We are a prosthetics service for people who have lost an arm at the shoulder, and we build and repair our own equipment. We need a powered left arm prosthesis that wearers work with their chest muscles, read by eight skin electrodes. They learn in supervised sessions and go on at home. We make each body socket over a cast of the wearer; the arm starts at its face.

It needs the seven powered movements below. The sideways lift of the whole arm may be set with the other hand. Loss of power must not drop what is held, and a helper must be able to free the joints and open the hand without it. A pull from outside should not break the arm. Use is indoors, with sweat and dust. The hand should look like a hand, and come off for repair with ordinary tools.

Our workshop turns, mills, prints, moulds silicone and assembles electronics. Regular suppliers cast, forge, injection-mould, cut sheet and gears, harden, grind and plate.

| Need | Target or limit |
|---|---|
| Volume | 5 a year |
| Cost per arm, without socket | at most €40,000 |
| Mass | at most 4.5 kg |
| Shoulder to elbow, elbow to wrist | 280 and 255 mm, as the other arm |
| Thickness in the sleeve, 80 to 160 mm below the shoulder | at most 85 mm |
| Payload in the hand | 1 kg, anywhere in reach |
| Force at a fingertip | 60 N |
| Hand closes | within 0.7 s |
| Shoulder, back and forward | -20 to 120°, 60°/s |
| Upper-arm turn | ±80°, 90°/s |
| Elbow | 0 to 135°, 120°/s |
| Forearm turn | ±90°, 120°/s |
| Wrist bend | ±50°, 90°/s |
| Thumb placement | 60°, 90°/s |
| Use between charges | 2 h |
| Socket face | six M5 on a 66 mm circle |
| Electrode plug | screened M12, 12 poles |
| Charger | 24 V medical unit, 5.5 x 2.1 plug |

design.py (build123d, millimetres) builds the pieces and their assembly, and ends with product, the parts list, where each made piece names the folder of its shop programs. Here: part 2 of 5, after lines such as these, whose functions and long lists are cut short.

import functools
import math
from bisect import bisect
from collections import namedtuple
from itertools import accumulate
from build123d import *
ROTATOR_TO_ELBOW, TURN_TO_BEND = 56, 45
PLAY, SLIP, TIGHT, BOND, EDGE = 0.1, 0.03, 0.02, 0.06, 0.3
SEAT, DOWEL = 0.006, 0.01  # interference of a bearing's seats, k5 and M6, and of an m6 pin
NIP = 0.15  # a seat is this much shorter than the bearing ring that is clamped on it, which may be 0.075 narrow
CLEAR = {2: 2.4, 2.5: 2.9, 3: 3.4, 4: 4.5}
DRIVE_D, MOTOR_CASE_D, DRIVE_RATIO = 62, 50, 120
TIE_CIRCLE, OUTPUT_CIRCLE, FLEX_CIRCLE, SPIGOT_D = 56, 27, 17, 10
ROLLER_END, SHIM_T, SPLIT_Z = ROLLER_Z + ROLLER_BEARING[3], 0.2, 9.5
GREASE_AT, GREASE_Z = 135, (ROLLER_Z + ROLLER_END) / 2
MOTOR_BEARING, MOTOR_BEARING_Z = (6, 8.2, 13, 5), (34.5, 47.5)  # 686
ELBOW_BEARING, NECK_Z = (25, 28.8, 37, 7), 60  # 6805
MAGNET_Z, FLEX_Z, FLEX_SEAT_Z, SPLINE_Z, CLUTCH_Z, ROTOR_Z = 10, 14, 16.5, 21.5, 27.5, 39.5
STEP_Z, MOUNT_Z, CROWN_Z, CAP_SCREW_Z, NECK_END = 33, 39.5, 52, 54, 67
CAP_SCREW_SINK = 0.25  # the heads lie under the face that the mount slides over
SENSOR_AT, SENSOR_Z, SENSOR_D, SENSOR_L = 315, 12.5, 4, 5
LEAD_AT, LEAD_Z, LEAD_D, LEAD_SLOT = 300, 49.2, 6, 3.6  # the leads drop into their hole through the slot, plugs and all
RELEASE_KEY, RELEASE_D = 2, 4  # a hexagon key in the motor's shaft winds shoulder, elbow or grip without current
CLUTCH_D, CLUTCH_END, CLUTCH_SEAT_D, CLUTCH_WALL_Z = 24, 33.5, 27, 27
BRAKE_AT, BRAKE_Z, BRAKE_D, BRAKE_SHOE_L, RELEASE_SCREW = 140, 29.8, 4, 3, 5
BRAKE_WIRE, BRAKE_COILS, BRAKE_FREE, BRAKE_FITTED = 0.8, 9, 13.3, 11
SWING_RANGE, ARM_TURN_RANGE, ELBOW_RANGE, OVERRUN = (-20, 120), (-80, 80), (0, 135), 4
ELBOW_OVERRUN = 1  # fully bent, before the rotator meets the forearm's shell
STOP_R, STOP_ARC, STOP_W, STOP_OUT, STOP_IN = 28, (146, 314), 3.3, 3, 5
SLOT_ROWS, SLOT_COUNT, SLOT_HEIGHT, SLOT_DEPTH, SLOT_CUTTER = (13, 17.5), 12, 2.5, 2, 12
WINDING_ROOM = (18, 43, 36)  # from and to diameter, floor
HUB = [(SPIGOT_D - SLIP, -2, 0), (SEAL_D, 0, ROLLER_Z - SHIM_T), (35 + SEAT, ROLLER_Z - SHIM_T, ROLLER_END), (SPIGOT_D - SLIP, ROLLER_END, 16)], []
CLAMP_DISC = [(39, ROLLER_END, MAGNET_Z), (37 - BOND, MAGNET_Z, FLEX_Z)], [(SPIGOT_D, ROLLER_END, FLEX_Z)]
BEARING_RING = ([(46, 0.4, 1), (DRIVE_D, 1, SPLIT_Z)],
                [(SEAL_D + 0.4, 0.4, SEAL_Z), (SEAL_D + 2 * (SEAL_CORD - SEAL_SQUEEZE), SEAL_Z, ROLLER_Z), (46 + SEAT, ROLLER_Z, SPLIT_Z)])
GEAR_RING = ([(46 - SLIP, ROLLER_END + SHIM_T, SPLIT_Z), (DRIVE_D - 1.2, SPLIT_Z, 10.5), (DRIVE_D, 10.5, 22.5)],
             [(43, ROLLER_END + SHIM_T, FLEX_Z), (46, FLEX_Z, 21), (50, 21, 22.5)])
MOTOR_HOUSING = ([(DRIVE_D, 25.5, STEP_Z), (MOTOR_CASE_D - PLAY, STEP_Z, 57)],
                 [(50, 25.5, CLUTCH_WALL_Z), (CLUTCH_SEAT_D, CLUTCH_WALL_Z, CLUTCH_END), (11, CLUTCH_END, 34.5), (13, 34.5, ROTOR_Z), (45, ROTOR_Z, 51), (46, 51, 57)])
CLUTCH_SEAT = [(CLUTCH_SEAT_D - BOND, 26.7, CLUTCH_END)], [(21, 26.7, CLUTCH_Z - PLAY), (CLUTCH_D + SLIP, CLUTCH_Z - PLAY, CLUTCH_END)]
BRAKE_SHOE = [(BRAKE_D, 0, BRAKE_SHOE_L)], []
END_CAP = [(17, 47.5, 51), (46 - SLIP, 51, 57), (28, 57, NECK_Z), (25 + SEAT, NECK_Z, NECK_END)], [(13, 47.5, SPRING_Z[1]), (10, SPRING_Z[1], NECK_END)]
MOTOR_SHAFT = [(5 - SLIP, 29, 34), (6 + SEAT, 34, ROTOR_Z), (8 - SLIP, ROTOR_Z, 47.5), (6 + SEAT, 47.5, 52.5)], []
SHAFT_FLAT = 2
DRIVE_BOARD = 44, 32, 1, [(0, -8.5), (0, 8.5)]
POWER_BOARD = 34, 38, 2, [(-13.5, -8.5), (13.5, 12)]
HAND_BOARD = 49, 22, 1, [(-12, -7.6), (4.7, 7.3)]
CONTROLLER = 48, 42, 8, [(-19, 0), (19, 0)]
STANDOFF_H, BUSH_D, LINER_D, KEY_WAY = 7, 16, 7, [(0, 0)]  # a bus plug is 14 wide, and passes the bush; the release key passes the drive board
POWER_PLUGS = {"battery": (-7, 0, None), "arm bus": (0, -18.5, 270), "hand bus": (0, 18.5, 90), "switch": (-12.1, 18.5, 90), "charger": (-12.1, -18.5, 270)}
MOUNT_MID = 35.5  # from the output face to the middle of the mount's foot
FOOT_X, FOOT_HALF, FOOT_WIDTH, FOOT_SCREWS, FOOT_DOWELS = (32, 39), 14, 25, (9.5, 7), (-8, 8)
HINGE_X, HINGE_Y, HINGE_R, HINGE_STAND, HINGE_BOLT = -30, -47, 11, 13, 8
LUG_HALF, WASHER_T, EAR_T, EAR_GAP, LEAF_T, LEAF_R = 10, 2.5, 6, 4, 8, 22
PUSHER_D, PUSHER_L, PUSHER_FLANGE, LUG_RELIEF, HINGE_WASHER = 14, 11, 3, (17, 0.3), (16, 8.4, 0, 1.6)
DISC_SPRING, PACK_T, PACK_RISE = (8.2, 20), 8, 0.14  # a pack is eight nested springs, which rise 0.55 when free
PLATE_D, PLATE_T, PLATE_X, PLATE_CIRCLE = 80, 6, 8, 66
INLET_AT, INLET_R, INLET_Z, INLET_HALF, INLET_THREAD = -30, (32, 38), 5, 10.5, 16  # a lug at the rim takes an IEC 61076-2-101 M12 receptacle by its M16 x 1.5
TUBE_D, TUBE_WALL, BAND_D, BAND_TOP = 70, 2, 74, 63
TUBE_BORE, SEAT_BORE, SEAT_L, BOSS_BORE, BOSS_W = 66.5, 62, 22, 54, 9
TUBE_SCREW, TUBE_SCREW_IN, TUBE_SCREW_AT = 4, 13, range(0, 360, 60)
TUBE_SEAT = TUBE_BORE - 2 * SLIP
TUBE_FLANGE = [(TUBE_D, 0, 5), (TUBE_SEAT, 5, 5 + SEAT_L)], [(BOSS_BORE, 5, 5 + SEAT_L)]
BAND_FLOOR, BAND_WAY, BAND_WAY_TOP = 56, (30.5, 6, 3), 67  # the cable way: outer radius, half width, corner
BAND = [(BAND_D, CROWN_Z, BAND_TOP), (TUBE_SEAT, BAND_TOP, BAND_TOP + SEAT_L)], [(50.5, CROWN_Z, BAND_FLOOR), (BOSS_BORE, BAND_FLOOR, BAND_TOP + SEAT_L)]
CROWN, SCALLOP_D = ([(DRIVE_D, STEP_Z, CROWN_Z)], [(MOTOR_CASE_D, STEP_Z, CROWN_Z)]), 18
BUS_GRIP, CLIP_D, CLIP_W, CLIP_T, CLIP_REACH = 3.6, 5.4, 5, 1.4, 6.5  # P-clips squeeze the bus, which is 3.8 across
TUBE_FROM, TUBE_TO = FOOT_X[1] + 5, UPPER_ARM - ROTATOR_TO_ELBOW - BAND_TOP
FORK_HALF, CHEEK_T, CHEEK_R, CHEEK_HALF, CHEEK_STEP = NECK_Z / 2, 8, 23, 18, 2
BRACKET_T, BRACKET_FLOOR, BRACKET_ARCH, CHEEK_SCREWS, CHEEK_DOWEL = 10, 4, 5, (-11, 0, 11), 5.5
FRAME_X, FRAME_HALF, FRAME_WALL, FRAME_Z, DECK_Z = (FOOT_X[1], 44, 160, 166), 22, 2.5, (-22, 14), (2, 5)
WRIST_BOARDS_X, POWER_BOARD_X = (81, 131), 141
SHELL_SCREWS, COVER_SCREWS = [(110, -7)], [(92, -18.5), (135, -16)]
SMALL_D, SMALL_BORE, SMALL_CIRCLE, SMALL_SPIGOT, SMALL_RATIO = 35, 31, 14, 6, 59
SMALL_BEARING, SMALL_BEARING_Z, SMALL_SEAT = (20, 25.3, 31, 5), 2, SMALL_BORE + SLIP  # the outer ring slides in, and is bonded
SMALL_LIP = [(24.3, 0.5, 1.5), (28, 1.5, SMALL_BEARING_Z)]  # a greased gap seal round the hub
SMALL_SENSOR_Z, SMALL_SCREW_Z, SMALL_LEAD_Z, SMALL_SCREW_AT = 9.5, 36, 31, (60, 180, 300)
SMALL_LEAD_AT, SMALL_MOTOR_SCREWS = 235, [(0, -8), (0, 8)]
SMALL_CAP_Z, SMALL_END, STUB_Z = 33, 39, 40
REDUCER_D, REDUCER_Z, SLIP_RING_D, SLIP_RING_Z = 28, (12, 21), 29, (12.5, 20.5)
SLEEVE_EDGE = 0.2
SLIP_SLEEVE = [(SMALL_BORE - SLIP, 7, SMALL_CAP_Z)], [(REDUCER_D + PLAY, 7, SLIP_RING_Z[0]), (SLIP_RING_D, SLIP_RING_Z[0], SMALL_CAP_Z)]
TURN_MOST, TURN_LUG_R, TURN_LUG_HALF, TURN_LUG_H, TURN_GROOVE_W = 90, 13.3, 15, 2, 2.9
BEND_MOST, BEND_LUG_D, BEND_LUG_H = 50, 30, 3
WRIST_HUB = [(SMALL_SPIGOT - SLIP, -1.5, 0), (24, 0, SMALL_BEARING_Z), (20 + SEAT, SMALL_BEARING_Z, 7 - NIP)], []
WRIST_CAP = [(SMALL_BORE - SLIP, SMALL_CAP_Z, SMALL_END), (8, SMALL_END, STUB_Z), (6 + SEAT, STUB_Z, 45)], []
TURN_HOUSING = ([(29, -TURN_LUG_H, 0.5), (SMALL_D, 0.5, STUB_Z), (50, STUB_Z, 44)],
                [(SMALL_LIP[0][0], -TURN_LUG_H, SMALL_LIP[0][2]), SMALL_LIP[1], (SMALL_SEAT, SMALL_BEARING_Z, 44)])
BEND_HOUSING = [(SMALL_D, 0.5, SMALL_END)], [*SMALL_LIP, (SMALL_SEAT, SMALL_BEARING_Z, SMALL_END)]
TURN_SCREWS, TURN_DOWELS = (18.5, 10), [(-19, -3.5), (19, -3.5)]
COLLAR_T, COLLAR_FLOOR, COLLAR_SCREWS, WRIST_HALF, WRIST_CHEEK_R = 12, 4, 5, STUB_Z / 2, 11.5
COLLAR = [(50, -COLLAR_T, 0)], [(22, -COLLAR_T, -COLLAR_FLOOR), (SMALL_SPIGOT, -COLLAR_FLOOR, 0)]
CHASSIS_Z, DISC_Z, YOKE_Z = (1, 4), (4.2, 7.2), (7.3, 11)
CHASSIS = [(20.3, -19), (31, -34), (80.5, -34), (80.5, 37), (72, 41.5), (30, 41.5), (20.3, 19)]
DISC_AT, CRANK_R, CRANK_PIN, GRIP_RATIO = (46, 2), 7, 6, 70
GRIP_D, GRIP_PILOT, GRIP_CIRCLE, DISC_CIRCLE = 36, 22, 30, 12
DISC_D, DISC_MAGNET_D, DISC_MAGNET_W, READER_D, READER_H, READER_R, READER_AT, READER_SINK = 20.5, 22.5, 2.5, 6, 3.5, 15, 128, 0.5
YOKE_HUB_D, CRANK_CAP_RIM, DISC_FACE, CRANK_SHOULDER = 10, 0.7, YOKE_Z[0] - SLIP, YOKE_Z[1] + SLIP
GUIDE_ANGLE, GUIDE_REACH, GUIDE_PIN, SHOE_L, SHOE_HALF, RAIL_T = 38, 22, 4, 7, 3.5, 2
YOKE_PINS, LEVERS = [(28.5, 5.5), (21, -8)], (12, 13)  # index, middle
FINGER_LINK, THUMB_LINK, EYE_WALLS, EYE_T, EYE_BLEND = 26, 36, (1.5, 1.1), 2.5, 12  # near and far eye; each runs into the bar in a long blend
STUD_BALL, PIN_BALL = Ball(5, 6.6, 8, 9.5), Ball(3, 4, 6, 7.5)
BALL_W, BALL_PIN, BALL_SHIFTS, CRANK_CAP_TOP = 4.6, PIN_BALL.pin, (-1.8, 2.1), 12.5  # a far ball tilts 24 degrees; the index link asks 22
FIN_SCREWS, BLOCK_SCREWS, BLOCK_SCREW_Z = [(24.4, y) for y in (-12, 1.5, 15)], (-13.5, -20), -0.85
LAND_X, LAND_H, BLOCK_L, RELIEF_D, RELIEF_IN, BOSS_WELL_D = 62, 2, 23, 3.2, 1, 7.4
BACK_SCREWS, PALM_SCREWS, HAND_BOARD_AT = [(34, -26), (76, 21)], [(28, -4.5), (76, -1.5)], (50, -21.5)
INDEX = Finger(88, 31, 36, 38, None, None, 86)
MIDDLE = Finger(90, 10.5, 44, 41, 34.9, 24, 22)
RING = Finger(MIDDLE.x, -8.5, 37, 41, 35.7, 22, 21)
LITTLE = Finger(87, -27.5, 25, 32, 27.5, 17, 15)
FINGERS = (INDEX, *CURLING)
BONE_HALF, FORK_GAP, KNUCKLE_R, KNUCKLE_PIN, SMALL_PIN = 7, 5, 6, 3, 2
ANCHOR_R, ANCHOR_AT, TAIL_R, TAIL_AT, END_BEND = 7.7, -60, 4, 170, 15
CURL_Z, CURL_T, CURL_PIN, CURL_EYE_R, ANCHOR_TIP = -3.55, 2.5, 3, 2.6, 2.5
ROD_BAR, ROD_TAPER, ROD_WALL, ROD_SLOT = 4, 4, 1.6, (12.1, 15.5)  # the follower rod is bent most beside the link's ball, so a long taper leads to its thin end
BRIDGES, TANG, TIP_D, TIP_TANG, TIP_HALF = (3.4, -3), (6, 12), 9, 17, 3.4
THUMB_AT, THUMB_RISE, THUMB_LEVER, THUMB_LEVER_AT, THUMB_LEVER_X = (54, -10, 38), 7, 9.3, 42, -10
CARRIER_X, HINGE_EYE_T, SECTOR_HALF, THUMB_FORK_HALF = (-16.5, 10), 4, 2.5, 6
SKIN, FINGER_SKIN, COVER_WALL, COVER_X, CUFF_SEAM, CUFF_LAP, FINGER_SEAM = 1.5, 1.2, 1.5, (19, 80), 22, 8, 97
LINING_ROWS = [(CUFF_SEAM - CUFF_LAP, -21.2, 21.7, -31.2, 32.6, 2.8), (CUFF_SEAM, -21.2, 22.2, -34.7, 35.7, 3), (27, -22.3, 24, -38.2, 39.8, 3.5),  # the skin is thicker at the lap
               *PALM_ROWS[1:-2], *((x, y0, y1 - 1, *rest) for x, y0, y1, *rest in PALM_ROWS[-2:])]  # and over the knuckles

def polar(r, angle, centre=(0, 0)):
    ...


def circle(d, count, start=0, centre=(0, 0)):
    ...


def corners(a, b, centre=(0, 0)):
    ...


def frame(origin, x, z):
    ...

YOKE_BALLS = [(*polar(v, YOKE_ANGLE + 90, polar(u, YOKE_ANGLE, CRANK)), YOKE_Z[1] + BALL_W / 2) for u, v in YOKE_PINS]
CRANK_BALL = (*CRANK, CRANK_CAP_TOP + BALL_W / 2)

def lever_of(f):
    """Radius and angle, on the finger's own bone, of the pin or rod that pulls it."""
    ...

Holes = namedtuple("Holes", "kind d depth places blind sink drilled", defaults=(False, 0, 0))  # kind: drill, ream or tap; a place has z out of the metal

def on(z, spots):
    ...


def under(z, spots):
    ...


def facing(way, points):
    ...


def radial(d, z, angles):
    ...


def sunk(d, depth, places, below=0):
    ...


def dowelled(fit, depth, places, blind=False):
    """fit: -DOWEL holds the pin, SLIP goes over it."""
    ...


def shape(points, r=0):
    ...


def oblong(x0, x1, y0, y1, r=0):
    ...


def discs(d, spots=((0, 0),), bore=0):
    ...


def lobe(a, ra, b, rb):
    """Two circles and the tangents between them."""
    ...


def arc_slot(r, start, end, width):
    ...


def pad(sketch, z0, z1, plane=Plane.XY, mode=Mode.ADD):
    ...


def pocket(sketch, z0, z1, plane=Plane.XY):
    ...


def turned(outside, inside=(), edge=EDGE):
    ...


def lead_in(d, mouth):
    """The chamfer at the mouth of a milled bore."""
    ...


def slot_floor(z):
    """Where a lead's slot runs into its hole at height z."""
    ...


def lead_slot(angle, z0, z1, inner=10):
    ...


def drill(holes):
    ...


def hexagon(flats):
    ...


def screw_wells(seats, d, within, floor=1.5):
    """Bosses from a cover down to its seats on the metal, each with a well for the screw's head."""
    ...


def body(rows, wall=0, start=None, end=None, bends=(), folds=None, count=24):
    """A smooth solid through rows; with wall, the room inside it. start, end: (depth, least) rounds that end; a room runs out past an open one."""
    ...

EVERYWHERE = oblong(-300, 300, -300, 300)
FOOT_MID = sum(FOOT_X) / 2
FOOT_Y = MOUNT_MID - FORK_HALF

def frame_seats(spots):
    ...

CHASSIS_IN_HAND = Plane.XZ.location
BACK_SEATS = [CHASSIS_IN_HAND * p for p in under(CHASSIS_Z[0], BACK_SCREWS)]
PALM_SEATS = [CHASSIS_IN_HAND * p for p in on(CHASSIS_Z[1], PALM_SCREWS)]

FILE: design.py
def make_hand_cover(side):
    """The hard shell under the skin: back (1) or palm (-1)."""
    form = functools.partial(body, LINING_ROWS)
    with BuildPart() as cover:
        add(form(SKIN))
        add(form(SKIN + COVER_WALL), mode=Mode.SUBTRACT)
        pad(oblong(*COVER_X, side * PLAY - CHASSIS_Z[0], side * 40), -60, 60, mode=Mode.INTERSECT)
        if side < 0:
            pocket(oblong(27, 75, 14, 70, 5), 0, 40, Plane.XZ)  # the thumb swings here
        else:
            pocket(discs(RELEASE_D, [DISC_AT]), -40, 0, Plane.XZ)  # for the release key
        screw_wells(BACK_SEATS if side > 0 else PALM_SEATS, 2, form(SKIN + COVER_WALL / 2))
    return cover.part


# ======== Large drive

TIES, POSTS = circle(TIE_CIRCLE, 6), circle(TIE_CIRCLE, 6, 30)
OUTPUT_SPOTS, FLEX_SPOTS, CAP_SCREW_AT = circle(OUTPUT_CIRCLE, 6), circle(FLEX_CIRCLE, 6, 30), (0, 120, 240)
FLEX_DOWELS = circle(FLEX_CIRCLE, 3)  # at 4 kN each the screws hold 30 Nm by friction; if they slip, the dowels carry the gear's 37 Nm at 205 MPa of shear
SLOT_ANGLES = [(SENSOR_AT + 360 * k / SLOT_COUNT) % 360 for k in range(1, SLOT_COUNT)]
SLOT_CENTRE = (DRIVE_D + SLOT_CUTTER) / 2 - SLOT_DEPTH

HUB_HOLES = [Holes("tap", 4, 8, under(0, OUTPUT_SPOTS)), Holes("tap", 3, 8, under(0, FLEX_SPOTS)), dowelled(-DOWEL, 8, under(0, FLEX_DOWELS))]
CLAMP_DISC_HOLES = [Holes("drill", CLEAR[3], 6, on(FLEX_Z, FLEX_SPOTS)), dowelled(SLIP, 6, on(FLEX_Z, FLEX_DOWELS))]
GREASE_PORT = radial(DRIVE_D, GREASE_Z, [GREASE_AT])
BEARING_RING_HOLES = [Holes("tap", 3, SPLIT_Z - 1, on(SPLIT_Z, TIES)), Holes("tap", 2.5, 8.2, GREASE_PORT)]
GEAR_RING_HOLES = [Holes("drill", CLEAR[3], 22.5 - SPLIT_Z, on(22.5, TIES)), Holes("drill", SENSOR_D + PLAY, 10, radial(DRIVE_D, SENSOR_Z, [SENSOR_AT]))]
CLUTCH_SEAT_HOLES = [Holes("drill", BRAKE_D + 2 * PLAY, 2, radial(CLUTCH_SEAT_D, BRAKE_Z, [BRAKE_AT]))]
SHAFT_END, KEY_DEPTH = MOTOR_SHAFT[0][-1][2], 3
FOOT_SPOTS = [(FOOT_X[1], y, z) for y, z in corners(*FOOT_SCREWS, (0, MOUNT_MID))]
FOOT_PINS = facing((1, 0, 0), [(FOOT_X[1], 0, MOUNT_MID + z) for z in FOOT_DOWELS])
MOUNT_MOUTH = MOTOR_CASE_D, *under(STEP_Z, [(0, 0)])
MOUNT_HOLES = [Holes("drill", CLEAR[3], MOUNT_Z - STEP_Z, on(MOUNT_Z, TIES)), Holes("tap", 4, FOOT_X[1] - FOOT_X[0], facing((1, 0, 0), FOOT_SPOTS)),
               *(Holes("tap", 2, 5.5, facing((0, side, 0), [(FOOT_MID, side * FOOT_HALF, MOUNT_MID)]), True) for side in (-1, 1)),
               Holes("tap", 2, 6.5, radial(DRIVE_D, MOUNT_MID, (90, 270))), dowelled(-DOWEL, FOOT_X[1] - FOOT_X[0], FOOT_PINS)]


def stop_pins(low, high, past_high=OVERRUN):
    """On an output that turns from low to high in its case; one pin does for both ends where the range fills the groove."""
    return on(0, [polar(STOP_R, angle) for angle in sorted({STOP_ARC[0] + OVERRUN - low, STOP_ARC[1] - past_high - high})])


STOP_PINS = stop_pins(*SWING_RANGE), stop_pins(*(LEAD_AT + turn for turn in ARM_TURN_RANGE)), stop_pins(*ELBOW_RANGE, ELBOW_OVERRUN)


def lengthened(piece, extra):
    """The turned steps round a motor whose stack is so much longer."""
    return [[(d, *(z + extra * (ROTOR_Z < z < NECK_END) for z in span)) for d, *span in steps] for steps in piece]


def motor_housing_holes(extra=0):
    return [Holes("drill", CLEAR[3], 7.5, on(STEP_Z, TIES)), sunk(2, 2.5, radial(MOTOR_CASE_D, CAP_SCREW_Z + extra, CAP_SCREW_AT), CAP_SCREW_SINK),
            Holes("drill", LEAD_D, 3, radial(MOTOR_CASE_D, LEAD_Z + extra, [LEAD_AT])),
            Holes("tap", RELEASE_SCREW, 7, radial(DRIVE_D, BRAKE_Z, [BRAKE_AT]), True, drilled=(DRIVE_D - CLUTCH_D) / 2)]  # its core hole guides spring and shoe


def motor_shaft_holes(extra=0):
    return [Holes("drill", RELEASE_KEY, KEY_DEPTH + 1, on(SHAFT_END + extra, [(0, 0)]), True)]


def end_cap_holes(extra=0):
    return [Holes("tap", 2.5, 5, on(NECK_END, DRIVE_BOARD[3]), True), Holes("tap", 2, 5, radial(46, CAP_SCREW_Z + extra, CAP_SCREW_AT), True)]


def make_output_hub(holes=HUB_HOLES):
    with BuildPart() as hub:
        turned(*HUB)
        drill(holes)
    return hub.part


def make_clamp_disc(holes=CLAMP_DISC_HOLES):
    with BuildPart() as disc:
        turned(*CLAMP_DISC)
        drill(holes)
    return disc.part


def make_bearing_ring(holes=BEARING_RING_HOLES):
    with BuildPart() as ring:
        turned(*BEARING_RING)
        pocket(arc_slot(STOP_R, *STOP_ARC, STOP_W), 0, STOP_OUT + EDGE)
        drill(holes)
    return ring.part


def make_gear_ring(holes=GEAR_RING_HOLES):
    with BuildPart() as ring:
        turned(*GEAR_RING)
        for z in SLOT_ROWS:
            pocket(discs(SLOT_CUTTER, [polar(SLOT_CENTRE, a) for a in SLOT_ANGLES]), z, z + SLOT_HEIGHT)
        drill(holes)
    return ring.part


def make_motor_housing(extra=0, drilled=True):
    with BuildPart() as housing:
        turned(*lengthened(MOTOR_HOUSING, extra))
        pocket(discs(WINDING_ROOM[1], bore=WINDING_ROOM[0]), WINDING_ROOM[2], ROTOR_Z)
        lead_slot(LEAD_AT, slot_floor(LEAD_Z + extra), NECK_Z + extra)
        drill(motor_housing_holes(extra) if drilled else ())
    return housing.part


def make_clutch_seat():
    with BuildPart() as seat:
        turned(*CLUTCH_SEAT)
        drill(CLUTCH_SEAT_HOLES)
    return seat.part


def make_brake_shoe():
    with BuildPart() as shoe:
        turned(*BRAKE_SHOE, edge=0)
    return shoe.part


def make_brake_spring():
    with BuildPart() as spring:
        pad(discs(BRAKE_D, bore=BRAKE_D - 2 * BRAKE_WIRE), 0, BRAKE_FITTED)
    return spring.part


def make_end_cap(extra=0, drilled=True):
    with BuildPart() as cap:
        turned(*lengthened(END_CAP, extra))
        drill(end_cap_holes(extra) if drilled else ())
    return cap.part


def make_motor_shaft(extra=0, drilled=True):
    with BuildPart() as shaft:
        turned(*lengthened(MOTOR_SHAFT, extra))
        pocket(oblong(SHAFT_FLAT - SLIP, 4, -4, 4), 28, 33.5)  # drives the clutch
        if drilled:
            drill(motor_shaft_holes(extra))
            pocket(hexagon(RELEASE_KEY + BOND), SHAFT_END + extra - KEY_DEPTH, SHAFT_END + extra)
    return shaft.part


def make_drive_mount(holes=MOUNT_HOLES):
    with BuildPart() as mount:
        with BuildSketch(Plane.XY.offset(STEP_Z)):
            Circle(DRIVE_D / 2)
            Polygon(polar(DRIVE_D / 2, -50), (FOOT_X[0], -FOOT_HALF), (FOOT_X[0], FOOT_HALF), polar(DRIVE_D / 2, 50), align=None)
            Circle(MOTOR_CASE_D / 2, mode=Mode.SUBTRACT)
        extrude(amount=MOUNT_Z - STEP_Z)
        pad(oblong(*FOOT_X, -FOOT_HALF, FOOT_HALF), MOUNT_MID - FOOT_WIDTH / 2, MOUNT_MID + FOOT_WIDTH / 2)
        lead_in(*MOUNT_MOUTH)
        drill(holes)
    return mount.part


# ======== Shoulder and upper arm

EAR_FROM, EAR_TO = LUG_HALF + WASHER_T, LUG_HALF + WASHER_T + EAR_T
PACK_H = PACK_T + PACK_RISE
PACK_PAIRS = EAR_TO + HINGE_WASHER[3] + PACK_H, -EAR_FROM - PUSHER_L - PACK_H  # under the bolt's head, and under the nut
NUT_Z = PACK_PAIRS[1] - PACK_H - HINGE_WASHER[3]
INLET_SIDE = Pos(PLATE_X, 0) * Rot(Z=INLET_AT)
INLET = INLET_SIDE * radial(2 * INLET_R[1], INLET_Z, [0])[0]
LEAF_FACE = frame((-HINGE_X, -HINGE_Y - MOUNT_MID, 0), (1, 0, 0), (0, 1, 0))
PUSHER = [(PUSHER_D - PLAY, 0, PUSHER_L - PUSHER_FLANGE), (2 * HINGE_R, PUSHER_L - PUSHER_FLANGE, PUSHER_L)], [(HINGE_BOLT + PLAY, 0, PUSHER_L)]


def output_holes(thickness, face=Location()):
    """For the spigot and the six screws of a large drive's output."""
    return [Holes("ream", SPIGOT_D, thickness, [face]), Holes("drill", CLEAR[4], BRACKET_FLOOR, [face * p for p in on(0, OUTPUT_SPOTS)])]


SOCKET_PLATE_HOLES = [Holes("tap", 5, PLATE_T, on(0, circle(PLATE_CIRCLE, 6, 0, (PLATE_X, 0)))),  # socket face: six M5 on a 66 mm circle
                      Holes("tap", INLET_THREAD, INLET_R[1] - INLET_R[0], [INLET]),
                      *(Holes(*hole, facing((0, 1, 0), [(0, EAR_TO + EAR_GAP, HINGE_STAND)])) for hole in (("drill", HINGE_BOLT + PLAY, 2 * EAR_TO + EAR_GAP), ("ream", PUSHER_D, EAR_T)))]
LEAF_HOLES = [*output_holes(LEAF_T, LEAF_FACE), Holes("drill", HINGE_BOLT + 2 * PLAY, 2 * LUG_HALF, on(LUG_HALF, [(0, 0)]))]
LEAF_PIN_HOLES = [dowelled(-DOWEL, STOP_IN, [LEAF_FACE * pin for pin in STOP_PINS[0]], True)]
FLANGE_SPOTS, FLANGE_WAYS, BOSS_THREAD = corners(*FOOT_SCREWS[::-1]), [(-1.5, -22.3), (-1.5, 22.3)], (TUBE_SEAT - BOSS_BORE) / 2 + EDGE
TUBE_FLANGE_HOLES = [Holes("drill", CLEAR[4], 5, under(0, FLANGE_SPOTS)), Holes("tap", 2.5, 5, under(0, CONTROLLER[3])), Holes("drill", BUSH_D, 5, under(0, FLANGE_WAYS)),
                     Holes("tap", TUBE_SCREW, BOSS_THREAD, radial(TUBE_SEAT, 5 + TUBE_SCREW_IN, TUBE_SCREW_AT)), dowelled(SLIP, 5, under(0, [(x, 0) for x in FOOT_DOWELS]))]
BAND_CLIP = Rot(Z=LEAD_AT) * frame(((DRIVE_D + CLIP_W) / 2 + PLAY, CLIP_REACH, CROWN_Z), (0, -1, 0), (0, 0, -1))
BAND_HOLES = [Holes("drill", CLEAR[3], BAND_FLOOR - CROWN_Z, under(CROWN_Z, POSTS)), Holes("tap", 2.5, 5.5, [BAND_CLIP], True),
              Holes("tap", TUBE_SCREW, BOSS_THREAD, radial(TUBE_SEAT, BAND_TOP + TUBE_SCREW_IN, TUBE_SCREW_AT))]
TUBE_L, TUBE_BORED = TUBE_TO - TUBE_FROM, SEAT_L + 1
TUBE = [(TUBE_D, 0, TUBE_L)], [(TUBE_BORE, 0, TUBE_BORED), (TUBE_D - 2 * TUBE_WALL, TUBE_BORED, TUBE_L - TUBE_BORED), (TUBE_BORE, TUBE_L - TUBE_BORED, TUBE_L)]
TUBE_SCREWS = [place for z in (TUBE_SCREW_IN, TUBE_L - TUBE_SCREW_IN) for place in radial(TUBE_D, z, TUBE_SCREW_AT)]
TUBE_HOLES = [Holes("drill", TUBE_SCREW + 2 * PLAY, TUBE_WALL, TUBE_SCREWS)]
CROWN_HOLES = [Holes("drill", CLEAR[3], MOUNT_Z - STEP_Z, on(MOUNT_Z, TIES)), Holes("tap", 3, 7, on(CROWN_Z, POSTS), True)]


def make_socket_plate(holes=SOCKET_PLATE_HOLES):
    with BuildPart() as plate:
        pad(discs(PLATE_D, [(PLATE_X, 0)]), -PLATE_T, 0)
        inner, outer = INLET_R
        pad(INLET_SIDE * oblong(inner, outer, -INLET_HALF, INLET_HALF), 0, INLET_Z + INLET_HALF)
        pocket(INLET_SIDE * oblong(outer, PLATE_D, -20, 20), -PLATE_T, 0)
        pocket(INLET_SIDE * oblong(inner - 10, inner, -INLET_HALF, INLET_HALF, 3.5), -PLATE_T, 0)  # lets the tap run out
        for start in (EAR_FROM, -EAR_TO - EAR_GAP):
            with BuildSketch(Plane.XZ.offset(start)):
                Rectangle(2 * HINGE_R, HINGE_STAND, align=(Align.CENTER, Align.MIN))
                with Locations((0, HINGE_STAND)):
                    Circle(HINGE_R)
            extrude(amount=EAR_T)
        drill(holes)
    return plate.part


def make_hinge_leaf(holes=LEAF_HOLES + LEAF_PIN_HOLES):
    face = LEAF_FACE.position.Y
    with BuildPart() as leaf:
        with BuildSketch():
            Circle(HINGE_R)
            add(shape([polar(HINGE_R, -112), (3, -HINGE_STAND), (HINGE_R + 1, -HINGE_STAND), (HINGE_R + 1, face), (-HINGE_STAND, face - LEAF_T), polar(HINGE_R, 201)]))  # heel: stops the arm hanging
            add(oblong(-HINGE_STAND, -HINGE_X, face - LEAF_T, face))  # nose: stops it level
        extrude(amount=LUG_HALF, both=True)
        for side in (-1, 1):
            pocket(discs(LUG_RELIEF[0]), side * LUG_HALF, side * (LUG_HALF - LUG_RELIEF[1]))
        pad(discs(2 * LEAF_R), -LEAF_T, 0, Plane(LEAF_FACE))
        pocket(discs(8, OUTPUT_SPOTS), -LEAF_T, -BRACKET_FLOOR, Plane(LEAF_FACE))
        drill(holes)
    return leaf.part


def make_friction_washer():
    """Its foot stands on the socket plate, and keeps it from turning."""
    with BuildPart() as washer:
        with BuildSketch():
            Circle(HINGE_R)
            Rectangle(2 * HINGE_R, HINGE_STAND - PLAY, align=(Align.CENTER, Align.MAX))
            Circle(HINGE_BOLT / 2 + 2 * PLAY, mode=Mode.SUBTRACT)
        extrude(amount=WASHER_T)
    return washer.part


def make_pusher():
    with BuildPart() as pusher:
        turned(*PUSHER)
    return pusher.part


def between_bosses():
    """The pockets in a seat of the tube."""
    with BuildSketch() as pockets:
        Circle(SEAT_BORE / 2)
        with PolarLocations(SEAT_BORE / 2, len(TUBE_SCREW_AT)):
            Rectangle(SEAT_BORE - BOSS_BORE + 2, BOSS_W, mode=Mode.SUBTRACT)
        fillet([v for v in pockets.vertices() if math.hypot(v.X, v.Y) > SEAT_BORE / 2 - PLAY], 3.2)
    return pockets.sketch


def band_way(wall=0):
    outer, half, corner = (size - wall for size in BAND_WAY)
    return Rot(Z=LEAD_AT) * oblong(20, outer, -half, half, corner)


def make_tube_flange(holes=TUBE_FLANGE_HOLES):
    with BuildPart() as flange:
        turned(*TUBE_FLANGE)
        pocket(between_bosses(), 5, 5 + SEAT_L)
        drill(holes)
    return flange.part


def make_arm_tube():
    with BuildPart() as tube:
        turned(*TUBE)
        drill(TUBE_HOLES)
    return tube.part


def make_band(holes=BAND_HOLES):
    with BuildPart() as band:
        turned(*BAND)
        pocket(between_bosses(), BAND_FLOOR, BAND_TOP + SEAT_L)
        pocket(band_way(), CROWN_Z, BAND_WAY_TOP)
        drill(holes)
    return band.part


def make_crown(holes=CROWN_HOLES):
    with BuildPart() as crown:
        turned(*CROWN)
        pocket(discs(SCALLOP_D, TIES), MOUNT_Z, CROWN_Z)
        drill(holes)
    return crown.part


# ======== Elbow and forearm

BRACKET_HALF, BRACKET_ROOM = FORK_HALF + CHEEK_STEP, 19
CHEEK_SPOTS = [(BRACKET_T / 2 - ROTATOR_TO_ELBOW, y) for y in CHEEK_SCREWS]
CHEEK_PIN = [(CHEEK_SPOTS[0][0], CHEEK_DOWEL)]
BRACKET_PINS = [p for side in (-1, 1) for p in facing((side, 0, 0), [(side * BRACKET_HALF, CHEEK_DOWEL, -BRACKET_T / 2)])]
BRACKET_HOLES = [*output_holes(BRACKET_FLOOR), dowelled(-DOWEL, 5, BRACKET_PINS, True), dowelled(-DOWEL, BRACKET_ARCH, STOP_PINS[1]),
                 *(Holes("tap", 4, 9, facing((side, 0, 0), [(side * BRACKET_HALF, y, -BRACKET_T / 2) for y in CHEEK_SCREWS]), True) for side in (-1, 1))]
INNER_CHEEK_HOLES = [*output_holes(CHEEK_T), Holes("drill", CLEAR[4], CHEEK_T - CHEEK_STEP, on(-CHEEK_STEP, CHEEK_SPOTS)), dowelled(SLIP, CHEEK_T - CHEEK_STEP, on(-CHEEK_STEP, CHEEK_PIN))]
CHEEK_PIN_HOLES = [dowelled(-DOWEL, STOP_IN, STOP_PINS[2], True)]
CHEEK_CLIP = frame((-ROTATOR_TO_ELBOW, -CHEEK_DOWEL, (CHEEK_STEP + CHEEK_T) / 2), (0, 0, 1), (-1, 0, 0))
OUTER_CHEEK_HOLES = [Holes("drill", CLEAR[4], CHEEK_T - CHEEK_STEP, under(CHEEK_STEP, CHEEK_SPOTS)), dowelled(SLIP, CHEEK_T - CHEEK_STEP, under(CHEEK_STEP, CHEEK_PIN)),
                     Holes("tap", 2.5, 5.5, [CHEEK_CLIP], True)]
CHEEK_MOUTH = ELBOW_BEARING[2] - SEAT, *under(0, [(0, 0)])
FRAME_FOOT_SPOTS = corners(*FOOT_SCREWS[::-1], (FOOT_Y, 0))
DECK_SPOTS = [(x + u, -v) for x, board in ((WRIST_BOARDS_X[0], DRIVE_BOARD), (WRIST_BOARDS_X[1], DRIVE_BOARD), (POWER_BOARD_X, POWER_BOARD)) for u, v in board[3]]
PLUG_WINDOW = oblong(POWER_BOARD_X - 16, POWER_BOARD_X + 8, -5.5, 0.5, 1.7)
FRAME_HOLES = [Holes("tap", 2.5, DECK_Z[1] - DECK_Z[0], on(DECK_Z[1], DECK_SPOTS)),
               Holes("drill", CLEAR[4], FRAME_X[1] - FRAME_X[0], facing((-1, 0, 0), [(FRAME_X[0], y, z) for y, z in FRAME_FOOT_SPOTS])),
               Holes("tap", 3, FRAME_X[3] - FRAME_X[2], facing((1, 0, 0), [(FRAME_X[3], y, z) for y, z in corners(*TURN_SCREWS)])),
               Holes("drill", CLEAR[4], FRAME_X[3] - FRAME_X[2], facing((1, 0, 0), [(FRAME_X[3], y, z) for y, z in FRAME_FOOT_SPOTS if z < 0])),  # for the driver
               dowelled(SLIP, FRAME_X[1] - FRAME_X[0], facing((-1, 0, 0), [(FRAME_X[0], FOOT_Y + y, 0) for y in FOOT_DOWELS])),
               dowelled(SLIP, 5, facing((1, 0, 0), [(FRAME_X[3], y, -z) for y, z in TURN_DOWELS]), True),
               Holes("tap", 2, FRAME_WALL, frame_seats(SHELL_SCREWS + COVER_SCREWS))]


def make_elbow_bracket(holes=BRACKET_HOLES):
    with BuildPart() as bracket:
        with BuildSketch():
            Circle(DRIVE_D / 2)
            Rectangle(2 * BRACKET_HALF, 2 * CHEEK_HALF)
        extrude(amount=-BRACKET_T)
        with BuildSketch(Plane.XY.offset(-BRACKET_T)) as room:
            Circle(DRIVE_D / 2 - 3)
            Rectangle(2 * BRACKET_ROOM, DRIVE_D, mode=Mode.INTERSECT)
            fillet(room.vertices(), 6)
        extrude(amount=BRACKET_T - BRACKET_FLOOR, mode=Mode.SUBTRACT)
        pocket(oblong(-BRACKET_ROOM, BRACKET_ROOM, -DRIVE_D, 0), -BRACKET_T, -BRACKET_ARCH)  # the arch in front
        drill(holes)
    return bracket.part


def cheek(side, window):
    """A cheek of the elbow's fork, its inner face on z = 0; the bracket sits on its step."""
    pad(discs(2 * CHEEK_R), 0, side * CHEEK_T)
    pad(shape([(-ROTATOR_TO_ELBOW, -CHEEK_HALF), polar(CHEEK_R, -95), polar(CHEEK_R, 95), (-ROTATOR_TO_ELBOW, CHEEK_HALF)]), 0, side * CHEEK_T)
    pocket(oblong(-60, BRACKET_T - ROTATOR_TO_ELBOW, -30, 30), 0, side * CHEEK_STEP)
    pocket(oblong(*window, -12, 12, 5), 0, side * CHEEK_T)


def make_inner_cheek(holes=INNER_CHEEK_HOLES + CHEEK_PIN_HOLES):
    with BuildPart() as plate:
        cheek(-1, (-43, -32))
        pocket(discs(8, OUTPUT_SPOTS), -CHEEK_T, -BRACKET_FLOOR)
        drill(holes)
    return plate.part


def make_outer_cheek(holes=OUTER_CHEEK_HOLES):
    with BuildPart() as plate:
        cheek(1, (-41, -25))
        pocket(discs(CHEEK_MOUTH[0]), 0, ELBOW_BEARING[3])
        lead_in(*CHEEK_MOUTH)
        pocket(discs(ELBOW_BEARING[2] - 3), 0, CHEEK_T)
        drill(holes)
    return plate.part

def make_forearm_frame(holes=FRAME_HOLES):
    x0, x1, x2, x3 = FRAME_X
    with BuildPart() as tray:
        pad(oblong(x0, x3, -FRAME_HALF, FRAME_HALF), *FRAME_Z)
        inner = FRAME_HALF - FRAME_WALL
        pocket(oblong(x1, x2, -inner, inner, 3.2), FRAME_Z[0], DECK_Z[0])  # battery and power board
        pocket(oblong(x1, x2, -30, 30), DECK_Z[1], FRAME_Z[1])  # deck for the wrist boards
        pins = POWER_BOARD_X + POWER_PLUGS["battery"][0]
        pocket(oblong(pins - 4, pins + 4, -6, 6, 3.5), *DECK_Z)  # keeps the metal off the battery plug's solder joints
        pocket(oblong(x2, x3, -15, 15), DECK_Z[1], FRAME_Z[1])  # leads from the wrist
        pocket(oblong(POWER_BOARD_X, x3, -30, 30), FRAME_Z[0], -FRAME_Z[1])
        pocket(oblong(x2 - 8, x2, -30, 30), FRAME_Z[0], -7.5)  # lets the taps run out
        pocket(oblong(x3 - 2, x3 + 9, -7, 7, 3.2), *FRAME_Z)  # clears the wrist cap's stub
        pocket(PLUG_WINDOW, -FRAME_HALF, FRAME_HALF, Plane.XZ)  # the power board's plugs go in from outside
        drill(holes)
    return tray.part


# ======== Wrist

SMALL_SPOTS = circle(SMALL_CIRCLE, 4, 45)
WRIST_CHEEK_T, WRIST_TAIL_HALF, COLLAR_WAYS = 4, 9.5, circle(38.5, 2)
CONNECTOR_HALF, CONNECTOR_H, CONNECTOR_ENDS, CONNECTOR_EAR, CONNECTOR_SCREWS = 11.5, 5.6, (-8, 7), 1.5, [(-14, -5.7), (14, -5.7)]  # all the hand's leads part here
CONNECTOR_SEAT, = under(-COLLAR_T, [(0, 0)])
WRIST_CHEEK_SPOTS = [(COLLAR_T / 2 - TURN_TO_BEND, side * COLLAR_SCREWS) for side in (-1, 1)]
FIN_PLACES = [Pos(0, 0, WRIST_HALF) * CHASSIS_IN_HAND * p for p in on(CHASSIS_Z[0], FIN_SCREWS)]
SMALL_WALL_HOLES = [sunk(2, 2.5, radial(SMALL_D, SMALL_SCREW_Z, SMALL_SCREW_AT)),
                    Holes("drill", SENSOR_D + PLAY, 2.5, radial(SMALL_D, SMALL_SENSOR_Z, [SMALL_LEAD_AT])), Holes("drill", LEAD_D, 2.5, radial(SMALL_D, SMALL_LEAD_Z, [SMALL_LEAD_AT]))]
BEND_MOUTH, IDLER_MOUTH = (SMALL_SEAT, *on(SMALL_END, [(0, 0)])), (MOTOR_BEARING[2] - SEAT, *under(0, [(0, 0)]))
TURN_HOUSING_HOLES = [Holes("drill", CLEAR[3], 4, on(44, corners(*TURN_SCREWS))), *SMALL_WALL_HOLES, Holes("tap", 2, 7, radial(2 * FRAME_HALF, 42, (0, 180))),
                      dowelled(-DOWEL, 4, on(44, TURN_DOWELS))]
BEND_HOUSING_HOLES = [Holes("tap", 3, 5, FIN_PLACES), *SMALL_WALL_HOLES]
WRIST_HUB_HOLES = [Holes("drill", CLEAR[3], 7, on(7 - NIP, SMALL_SPOTS))]
WRIST_CAP_HOLES = [sunk(2, SMALL_END - SMALL_CAP_Z, on(SMALL_END, SMALL_MOTOR_SCREWS)), Holes("tap", 2, 4, radial(SMALL_BORE, SMALL_SCREW_Z, SMALL_SCREW_AT), True)]
COLLAR_HOLES = [sunk(3, COLLAR_FLOOR, under(-COLLAR_FLOOR, SMALL_SPOTS)), Holes("tap", 2, 5.2, [CONNECTOR_SEAT * p for p in on(0, CONNECTOR_SCREWS)], True),
                *(Holes("tap", 3, 10.5, facing((0, side, 0), [(x * COLLAR_SCREWS, side * WRIST_HALF, -COLLAR_T / 2) for x in (-1, 1)])) for side in (-1, 1))]
DRIVE_CHEEK_HOLES = [Holes("ream", SMALL_SPIGOT, WRIST_CHEEK_T, under(-WRIST_CHEEK_T, [(0, 0)])), sunk(3, WRIST_CHEEK_T, under(-WRIST_CHEEK_T, SMALL_SPOTS + WRIST_CHEEK_SPOTS))]
IDLER_CHEEK_HOLES = [sunk(3, WRIST_CHEEK_T, on(WRIST_CHEEK_T, WRIST_CHEEK_SPOTS))]


def wrist_tail():
    return shape([(1 - TURN_TO_BEND, -WRIST_TAIL_HALF), polar(WRIST_CHEEK_R, -92), polar(WRIST_CHEEK_R, 92), (1 - TURN_TO_BEND, WRIST_TAIL_HALF)])


def make_slip_sleeve():
    """Bonded in behind the bearing, which it keeps in; notched for the angle sensor and the motor's leads."""
    with BuildPart() as liner:
        turned(*SLIP_SLEEVE, SLEEVE_EDGE)
        for d, z0, z1 in ((SENSOR_D + 1, 0, REDUCER_Z[0]), (LEAD_D + 1, SMALL_LEAD_Z - LEAD_D / 2, SMALL_CAP_Z)):
            pocket(Rot(Z=SMALL_LEAD_AT) * oblong(10, SMALL_D, -d / 2, d / 2), z0, z1)
    return liner.part


def make_turn_housing(holes=TURN_HOUSING_HOLES):
    with BuildPart() as housing:
        turned(*TURN_HOUSING)
        pad(oblong(-FRAME_HALF, FRAME_HALF, -SMALL_D / 2 - 0.5, SMALL_D / 2 + 0.5), -TURN_LUG_H, 50, mode=Mode.INTERSECT)  # leads pass the flats
        pocket(EVERYWHERE - arc_slot(TURN_LUG_R, -TURN_LUG_HALF, TURN_LUG_HALF, TURN_GROOVE_W), *TURN_HOUSING[0][0][1:])  # leaves the lug
        lead_slot(SMALL_LEAD_AT, slot_floor(SMALL_LEAD_Z), 50)
        drill(holes)
    return housing.part


def make_bend_housing(holes=BEND_HOUSING_HOLES):
    (_, z0, z1), = BEND_HOUSING[0]
    with BuildPart() as housing:
        with BuildSketch(Plane.XY.offset(z0)) as outline:
            Circle(SMALL_D / 2)
            add(oblong(0, 27.7, -CHASSIS_Z[0], 5 - CHASSIS_Z[0]))  # fin for the hand's chassis
            fillet(outline.vertices().filter_by_position(Axis.X, 17, 17.49), 3.1)
        extrude(amount=z1 - z0)
        for d, a, b in BEND_HOUSING[1]:
            pocket(discs(d), a, b)
        with BuildSketch(Plane.XY.offset(-BEND_LUG_H)):  # the lug, whose ends meet the drive cheek's tail
            add(discs(BEND_LUG_D, bore=SMALL_LIP[0][0] + EDGE))
            add([oblong(-20, 3.5, -20, 20), *(Rot(Z=side * (BEND_MOST + OVERRUN)) * wrist_tail() for side in (-1, 1))], mode=Mode.SUBTRACT)
        extrude(amount=BEND_LUG_H + z0)
        lead_in(*BEND_MOUTH)
        lead_slot(SMALL_LEAD_AT, slot_floor(SMALL_LEAD_Z), z1)
        drill(holes)
    return housing.part


def make_wrist_hub(holes=WRIST_HUB_HOLES):
    with BuildPart() as hub:
        turned(*WRIST_HUB)
        drill(holes)
    return hub.part


def make_wrist_cap(holes=WRIST_CAP_HOLES):
    with BuildPart() as cap:
        turned(*WRIST_CAP)
        drill(holes)
    return cap.part


def make_wrist_collar(holes=COLLAR_HOLES):
    with BuildPart() as collar:
        turned(*COLLAR)
        pad(oblong(-30, 30, -WRIST_HALF, WRIST_HALF), -COLLAR_T, 0, mode=Mode.INTERSECT)
        reach = TURN_LUG_HALF + TURN_MOST + OVERRUN
        pocket(arc_slot(TURN_LUG_R, -reach, reach, TURN_GROOVE_W), -TURN_LUG_H - 2 * PLAY, 0)  # for the turn housing's lug
        pocket(discs(LINER_D, COLLAR_WAYS), -COLLAR_T, 0)
        for angle in (0, 180):
            lead_slot(angle, -COLLAR_T, 0, COLLAR_WAYS[0][0])
        drill(holes)
    return collar.part


def wrist_cheek(side):
    pad(discs(2 * WRIST_CHEEK_R), 0, side * WRIST_CHEEK_T)
    pad(wrist_tail(), 0, side * WRIST_CHEEK_T)


def make_drive_cheek(holes=DRIVE_CHEEK_HOLES):
    with BuildPart() as plate:
        wrist_cheek(-1)
        drill(holes)
    return plate.part


def make_idler_cheek(holes=IDLER_CHEEK_HOLES):
    _, _, outside, width = MOTOR_BEARING
    with BuildPart() as plate:
        wrist_cheek(1)
        pad(discs(outside + 5), 0, width + 1)
        pocket(discs(IDLER_MOUTH[0]), 0, width)
        lead_in(*IDLER_MOUTH)
        pocket(discs(outside - 3), 0, width + 1)
        drill(holes)
    return plate.part


# ======== Palm

GRIP_SPOTS, GRIP_MOTOR_SPOTS, DISC_SPOTS = circle(GRIP_CIRCLE, 4, GUIDE_ANGLE + 45), circle(GRIP_CIRCLE, 2, GUIDE_ANGLE), circle(DISC_CIRCLE, 3, 60)
EYES_X = THUMB_AT[0] + CARRIER_X[0] - PLAY - HINGE_EYE_T, THUMB_AT[0] + CARRIER_X[1] + PLAY
BLOCK_SPOTS = [(f.x + x, f.z + BLOCK_SCREW_Z) for f in FINGERS for x in BLOCK_SCREWS]
CHASSIS_T, LAND_Z, READER = CHASSIS_Z[1] - CHASSIS_Z[0], CHASSIS_Z[0] - LAND_H, polar(READER_R, READER_AT, DISC_AT)
GRIP_MOUTH = GRIP_PILOT, *under(CHASSIS_Z[0], [DISC_AT])
CHASSIS_HOLES = [sunk(2.5, CHASSIS_T, on(CHASSIS_Z[1], BLOCK_SPOTS + [(DISC_AT[0] + x, DISC_AT[1] + y) for x, y in GRIP_SPOTS])),
                 sunk(3, CHASSIS_T, on(CHASSIS_Z[1], FIN_SCREWS)), Holes("tap", 2, CHASSIS_T + LAND_H, on(CHASSIS_Z[1], BACK_SCREWS + PALM_SCREWS)),
                 Holes("tap", 2.5, CHASSIS_T, on(CHASSIS_Z[1], [(HAND_BOARD_AT[0] + x, HAND_BOARD_AT[1] + y) for x, y in HAND_BOARD[3]])),
                 *(Holes("drill", KNUCKLE_PIN + PLAY, HINGE_EYE_T, facing((way, 0, 0), [(x, THUMB_AT[2], -THUMB_AT[1])])) for way, x in ((-1, EYES_X[0]), (1, EYES_X[1] + HINGE_EYE_T)))]
CRANK_STUD_END, YOKE_STUD_END = (ball[2] + BALL_W / 2 - NIP for ball in (CRANK_BALL, YOKE_BALLS[0]))
DISC_T, CRANK_CAP_T = DISC_FACE - DISC_Z[0], CRANK_CAP_TOP - CRANK_SHOULDER
CRANK_HOLES = [sunk(2.5, DISC_T, on(DISC_FACE, DISC_SPOTS), DISC_FACE - DISC_Z[1]), Holes("ream", 4, DISC_T, on(DISC_FACE, [(0, 0)])),
               Holes("tap", 3, 6, on(CRANK_STUD_END, [(CRANK_R, 0)]), True)]
YOKE_T, YOKE_WEB = YOKE_Z[1] - YOKE_Z[0], 3.3
YOKE_HOLES = [Holes("ream", CRANK_PIN, YOKE_T, on(YOKE_Z[1], [(0, 0)])), Holes("ream", GUIDE_PIN - DOWEL, YOKE_WEB, on(YOKE_Z[0] + YOKE_WEB, [(GUIDE_REACH, 0)])),
              Holes("tap", 3, YOKE_STUD_END - YOKE_Z[0], on(YOKE_STUD_END, YOKE_PINS))]
SHOE_HOLES = [Holes("drill", GUIDE_PIN + PLAY, DISC_Z[1] - CHASSIS_Z[1], on(DISC_Z[1], [(0, 0)]))]
CRANK_CAP = [(YOKE_HUB_D, 0, CRANK_CAP_RIM), (STUD_BALL.neck - EDGE, CRANK_CAP_T, CRANK_CAP_T)], [(STUD_BALL.pin + PLAY, 0, CRANK_CAP_T)]  # its cone clears the eye at full tilt


def block_seat(f):
    """Open toward the finger, and relieved for the block's sharp corners."""
    back, low, high = f.x - BLOCK_L, f.z + TONGUE[0] - SLIP, f.z + BLOCK_TOP + SLIP
    return oblong(back, f.x, low, high) + discs(RELIEF_D, [(back + RELIEF_IN, y) for y in (low + RELIEF_IN, high - RELIEF_IN)])


def make_chassis(holes=CHASSIS_HOLES):
    with BuildPart() as chassis:
        with BuildSketch(Plane.XY.offset(LAND_Z)):
            add(shape(CHASSIS, 2))
            add(discs(GRIP_PILOT, [DISC_AT]), mode=Mode.SUBTRACT)
            add(oblong(74.5, 90, -21.5, -16, 2.5), mode=Mode.SUBTRACT)  # leads from the back of the hand
        extrude(amount=LAND_H + CHASSIS_T)
        with BuildSketch(Plane.XY.offset(LAND_Z)):  # leaves the land, clear of the reducer and the back cover's boss
            add([oblong(0, LAND_X, -50, 50), discs(GRIP_D + 1, [DISC_AT]), discs(BOSS_WELL_D, BACK_SCREWS), *(block_seat(f) for f in FINGERS)])
        extrude(amount=LAND_H, mode=Mode.SUBTRACT)
        lead_in(*GRIP_MOUTH)
        pocket(discs(READER_D + PLAY, [READER]), CHASSIS_Z[1] - READER_SINK, CHASSIS_Z[1])  # seats the crank's sensor
        stroke, inner = CRANK_R + SHOE_L / 2, SHOE_HALF + PLAY / 2
        for side in (-1, 1):  # rails for the yoke's shoe
            pad(Pos(DISC_AT) * Rot(Z=GUIDE_ANGLE) * oblong(GUIDE_REACH - stroke, GUIDE_REACH + stroke, side * inner, side * (inner + RAIL_T)), CHASSIS_Z[1], DISC_Z[1])
        pocket(oblong(EYES_X[0] + HINGE_EYE_T, EYES_X[1], THUMB_AT[2] - 6, 50, 2.1), CHASSIS_Z[1] - 0.8, CHASSIS_Z[1])  # the thumb carrier swings here
        for x in EYES_X:
            pad(oblong(x, x + HINGE_EYE_T, THUMB_AT[2] - 3.3, THUMB_AT[2] + 3.3), CHASSIS_Z[1], 3.3 - THUMB_AT[1])
        drill(holes)
    return chassis.part


def make_crank_disc(holes=CRANK_HOLES):
    with BuildPart() as disc:
        pad(discs(DISC_D - BOND), DISC_Z[0], DISC_FACE)
        pad(discs(CRANK_PIN - 0.05, [(CRANK_R, 0)]), DISC_FACE, CRANK_SHOULDER)
        pad(discs(STUD_BALL.pin - SLIP, [(CRANK_R, 0)]), YOKE_Z[1], CRANK_STUD_END)
        drill(holes)
    return disc.part


def make_yoke(holes=YOKE_HOLES):
    with BuildPart() as yoke:
        with BuildSketch(Plane.XY.offset(YOKE_Z[0])):
            for pin in YOKE_PINS:
                add(lobe((0, 0), 5.2, pin, 3.8))
            add(lobe(YOKE_PINS[0], 3.6, YOKE_PINS[1], 3.6))
            add(shape([(0, 0), *YOKE_PINS[::-1]]))
        extrude(amount=YOKE_WEB)
        pad(discs(STUD_BALL.neck, YOKE_PINS) + discs(YOKE_HUB_D), *YOKE_Z)  # the links' eyes tilt on these bosses
        pad(discs(STUD_BALL.pin - SLIP, YOKE_PINS), YOKE_Z[1], YOKE_STUD_END)
        drill(holes)
    return yoke.part


def make_guide_shoe(holes=SHOE_HOLES):
    with BuildPart() as shoe:
        pad(oblong(-SHOE_L / 2, SHOE_L / 2, -SHOE_HALF, SHOE_HALF, EDGE), CHASSIS_Z[1] + PLAY, DISC_Z[1])
        drill(holes)
    return shoe.part


def make_crank_cap():
    with BuildPart() as cap:
        turned(*CRANK_CAP, edge=0)
    return cap.part


STUD_EYE_R, EYE_R = (ball.race / 2 + wall for ball, wall in zip((STUD_BALL, PIN_BALL), EYE_WALLS))


def link_holes(length):
    return [Holes("ream", STUD_BALL.race - TIGHT, EYE_T, on(EYE_T / 2, [(0, 0)])), Holes("ream", PIN_BALL.race - TIGHT, EYE_T, facing((0, 1, 0), [(length, EYE_T / 2, 0)]))]


def make_drive_link(length, drilled=True):
    with BuildPart() as link:
        for eye, r, plane in ((0, STUD_EYE_R, Plane.XY), (length, EYE_R, Plane.XZ)):
            with BuildSketch(plane) as outline:
                add([discs(2 * r, [(eye, 0)]), oblong(0, length, -EYE_T / 2, EYE_T / 2)])
                fillet(outline.vertices().filter_by_position(Axis.X, 1, length - 1), EYE_BLEND)
            extrude(amount=EYE_T / 2, both=True)
        drill(link_holes(length) if drilled else ())
    return link.part


# ======== Fingers

TONGUE, CLEVIS = (PLAY - FORK_GAP, FORK_GAP - PLAY), (CURL_Z - PLAY, CURL_Z + CURL_T + PLAY)  # a tongue's faces, and those of its slit for the curl link
ANCHOR, TAIL = polar(ANCHOR_R, ANCHOR_AT), polar(TAIL_R, TAIL_AT)
BLOCK_SLIT, LEVER_SLIT = oblong(-30, 10, ANCHOR[1] + CURL_EYE_R + EDGE, 10), oblong(3.5, TIP_TANG + 1, -6, 6)  # what the slits leave standing
BLOCK_R, BLOCK_TOP, EAR_Z = 4.3, 2 * BLOCK_SCREW_Z - TONGUE[0], sum(CLEVIS) - TONGUE[0]
ROD_L = MIDDLE.z + BONE_HALF - (LITTLE.z + FORK_GAP - 1)
ROD_STEP = ROD_L - BONE_HALF + BALL_SHIFTS[1] - BALL_W / 2
ROD = [(ROD_BAR - BOND, 0, ROD_STEP - ROD_TAPER), (BALL_PIN - 0.05, ROD_STEP, ROD_L)]
ANCHOR_PIN = [(CURL_PIN + DOWEL, TONGUE[0], CLEVIS[1]), (ANCHOR_TIP + DOWEL, CLEVIS[1], EAR_Z)]
BLOCK_HOLES = [Holes("ream", KNUCKLE_PIN + SLIP, TONGUE[1] - TONGUE[0], on(TONGUE[1], [(0, 0)])),
                     Holes("tap", 2.5, 5, facing((0, -1, 0), [(x, -CHASSIS_Z[0], BLOCK_SCREW_Z) for x in BLOCK_SCREWS]))]
ANCHOR_HOLES = [Holes("ream", d - DOWEL, end - TONGUE[0], under(TONGUE[0], [ANCHOR])) for d, end in ((ANCHOR_TIP, EAR_Z), (CURL_PIN, CLEVIS[0]))]
TIP_LEVER_HOLES = [Holes("ream", SMALL_PIN + SLIP, TONGUE[1] - TONGUE[0], on(TONGUE[1], [(0, 0)])), Holes("ream", CURL_PIN - DOWEL, 8, under(TONGUE[0], [TAIL]), True)]


def make_knuckle_block(holes=BLOCK_HOLES + ANCHOR_HOLES, clevis=True):
    with BuildPart() as block:
        with BuildSketch(Plane.XY.offset(TONGUE[0])):
            Circle(BLOCK_R)
            add(oblong(-BLOCK_L, 0, -CHASSIS_Z[0], 5 - CHASSIS_Z[0]))
        extrude(amount=BLOCK_TOP - TONGUE[0])
        pad(discs(7), BLOCK_TOP, TONGUE[1])
        if clevis:  # it anchors the curl link
            pad(lobe((0, 0), 3.5, ANCHOR, CURL_EYE_R), TONGUE[0], EAR_Z)
            pocket(EVERYWHERE - BLOCK_SLIT, *CLEVIS)
        drill(holes)
    return block.part


def make_index_block(holes=BLOCK_HOLES):
    return make_knuckle_block(holes, clevis=False)


def make_anchor_pin():
    """Pressed into both ears; its shoulder stops it inward, the bone's cheek outward."""
    with BuildPart() as pin:
        turned(ANCHOR_PIN, edge=0)
    return pin.part


def bone_holes(f):
    lever = polar(*lever_of(f))
    pins = [(KNUCKLE_PIN - DOWEL, (0, 0)), (BALL_PIN - DOWEL, lever) if f == INDEX else (SMALL_PIN, (f.bone, 0))] + [(ROD_BAR, lever)] * (f == RING)
    holes = [Holes("ream", d, 2 * BONE_HALF, on(BONE_HALF, [spot])) for d, spot in pins]
    if f == MIDDLE:
        holes += [Holes("ream", d, BONE_HALF - FORK_GAP, mouth) for d, mouth in ((BALL_PIN, on(BONE_HALF, [lever])), (ROD_BAR, under(-BONE_HALF, [lever])))]
    return holes + [Holes("drill", 2.5, TANG[1] + 6, facing((1, 0, 0), [(f.bone + TANG[1], 0, 0)]))] * (f == INDEX)
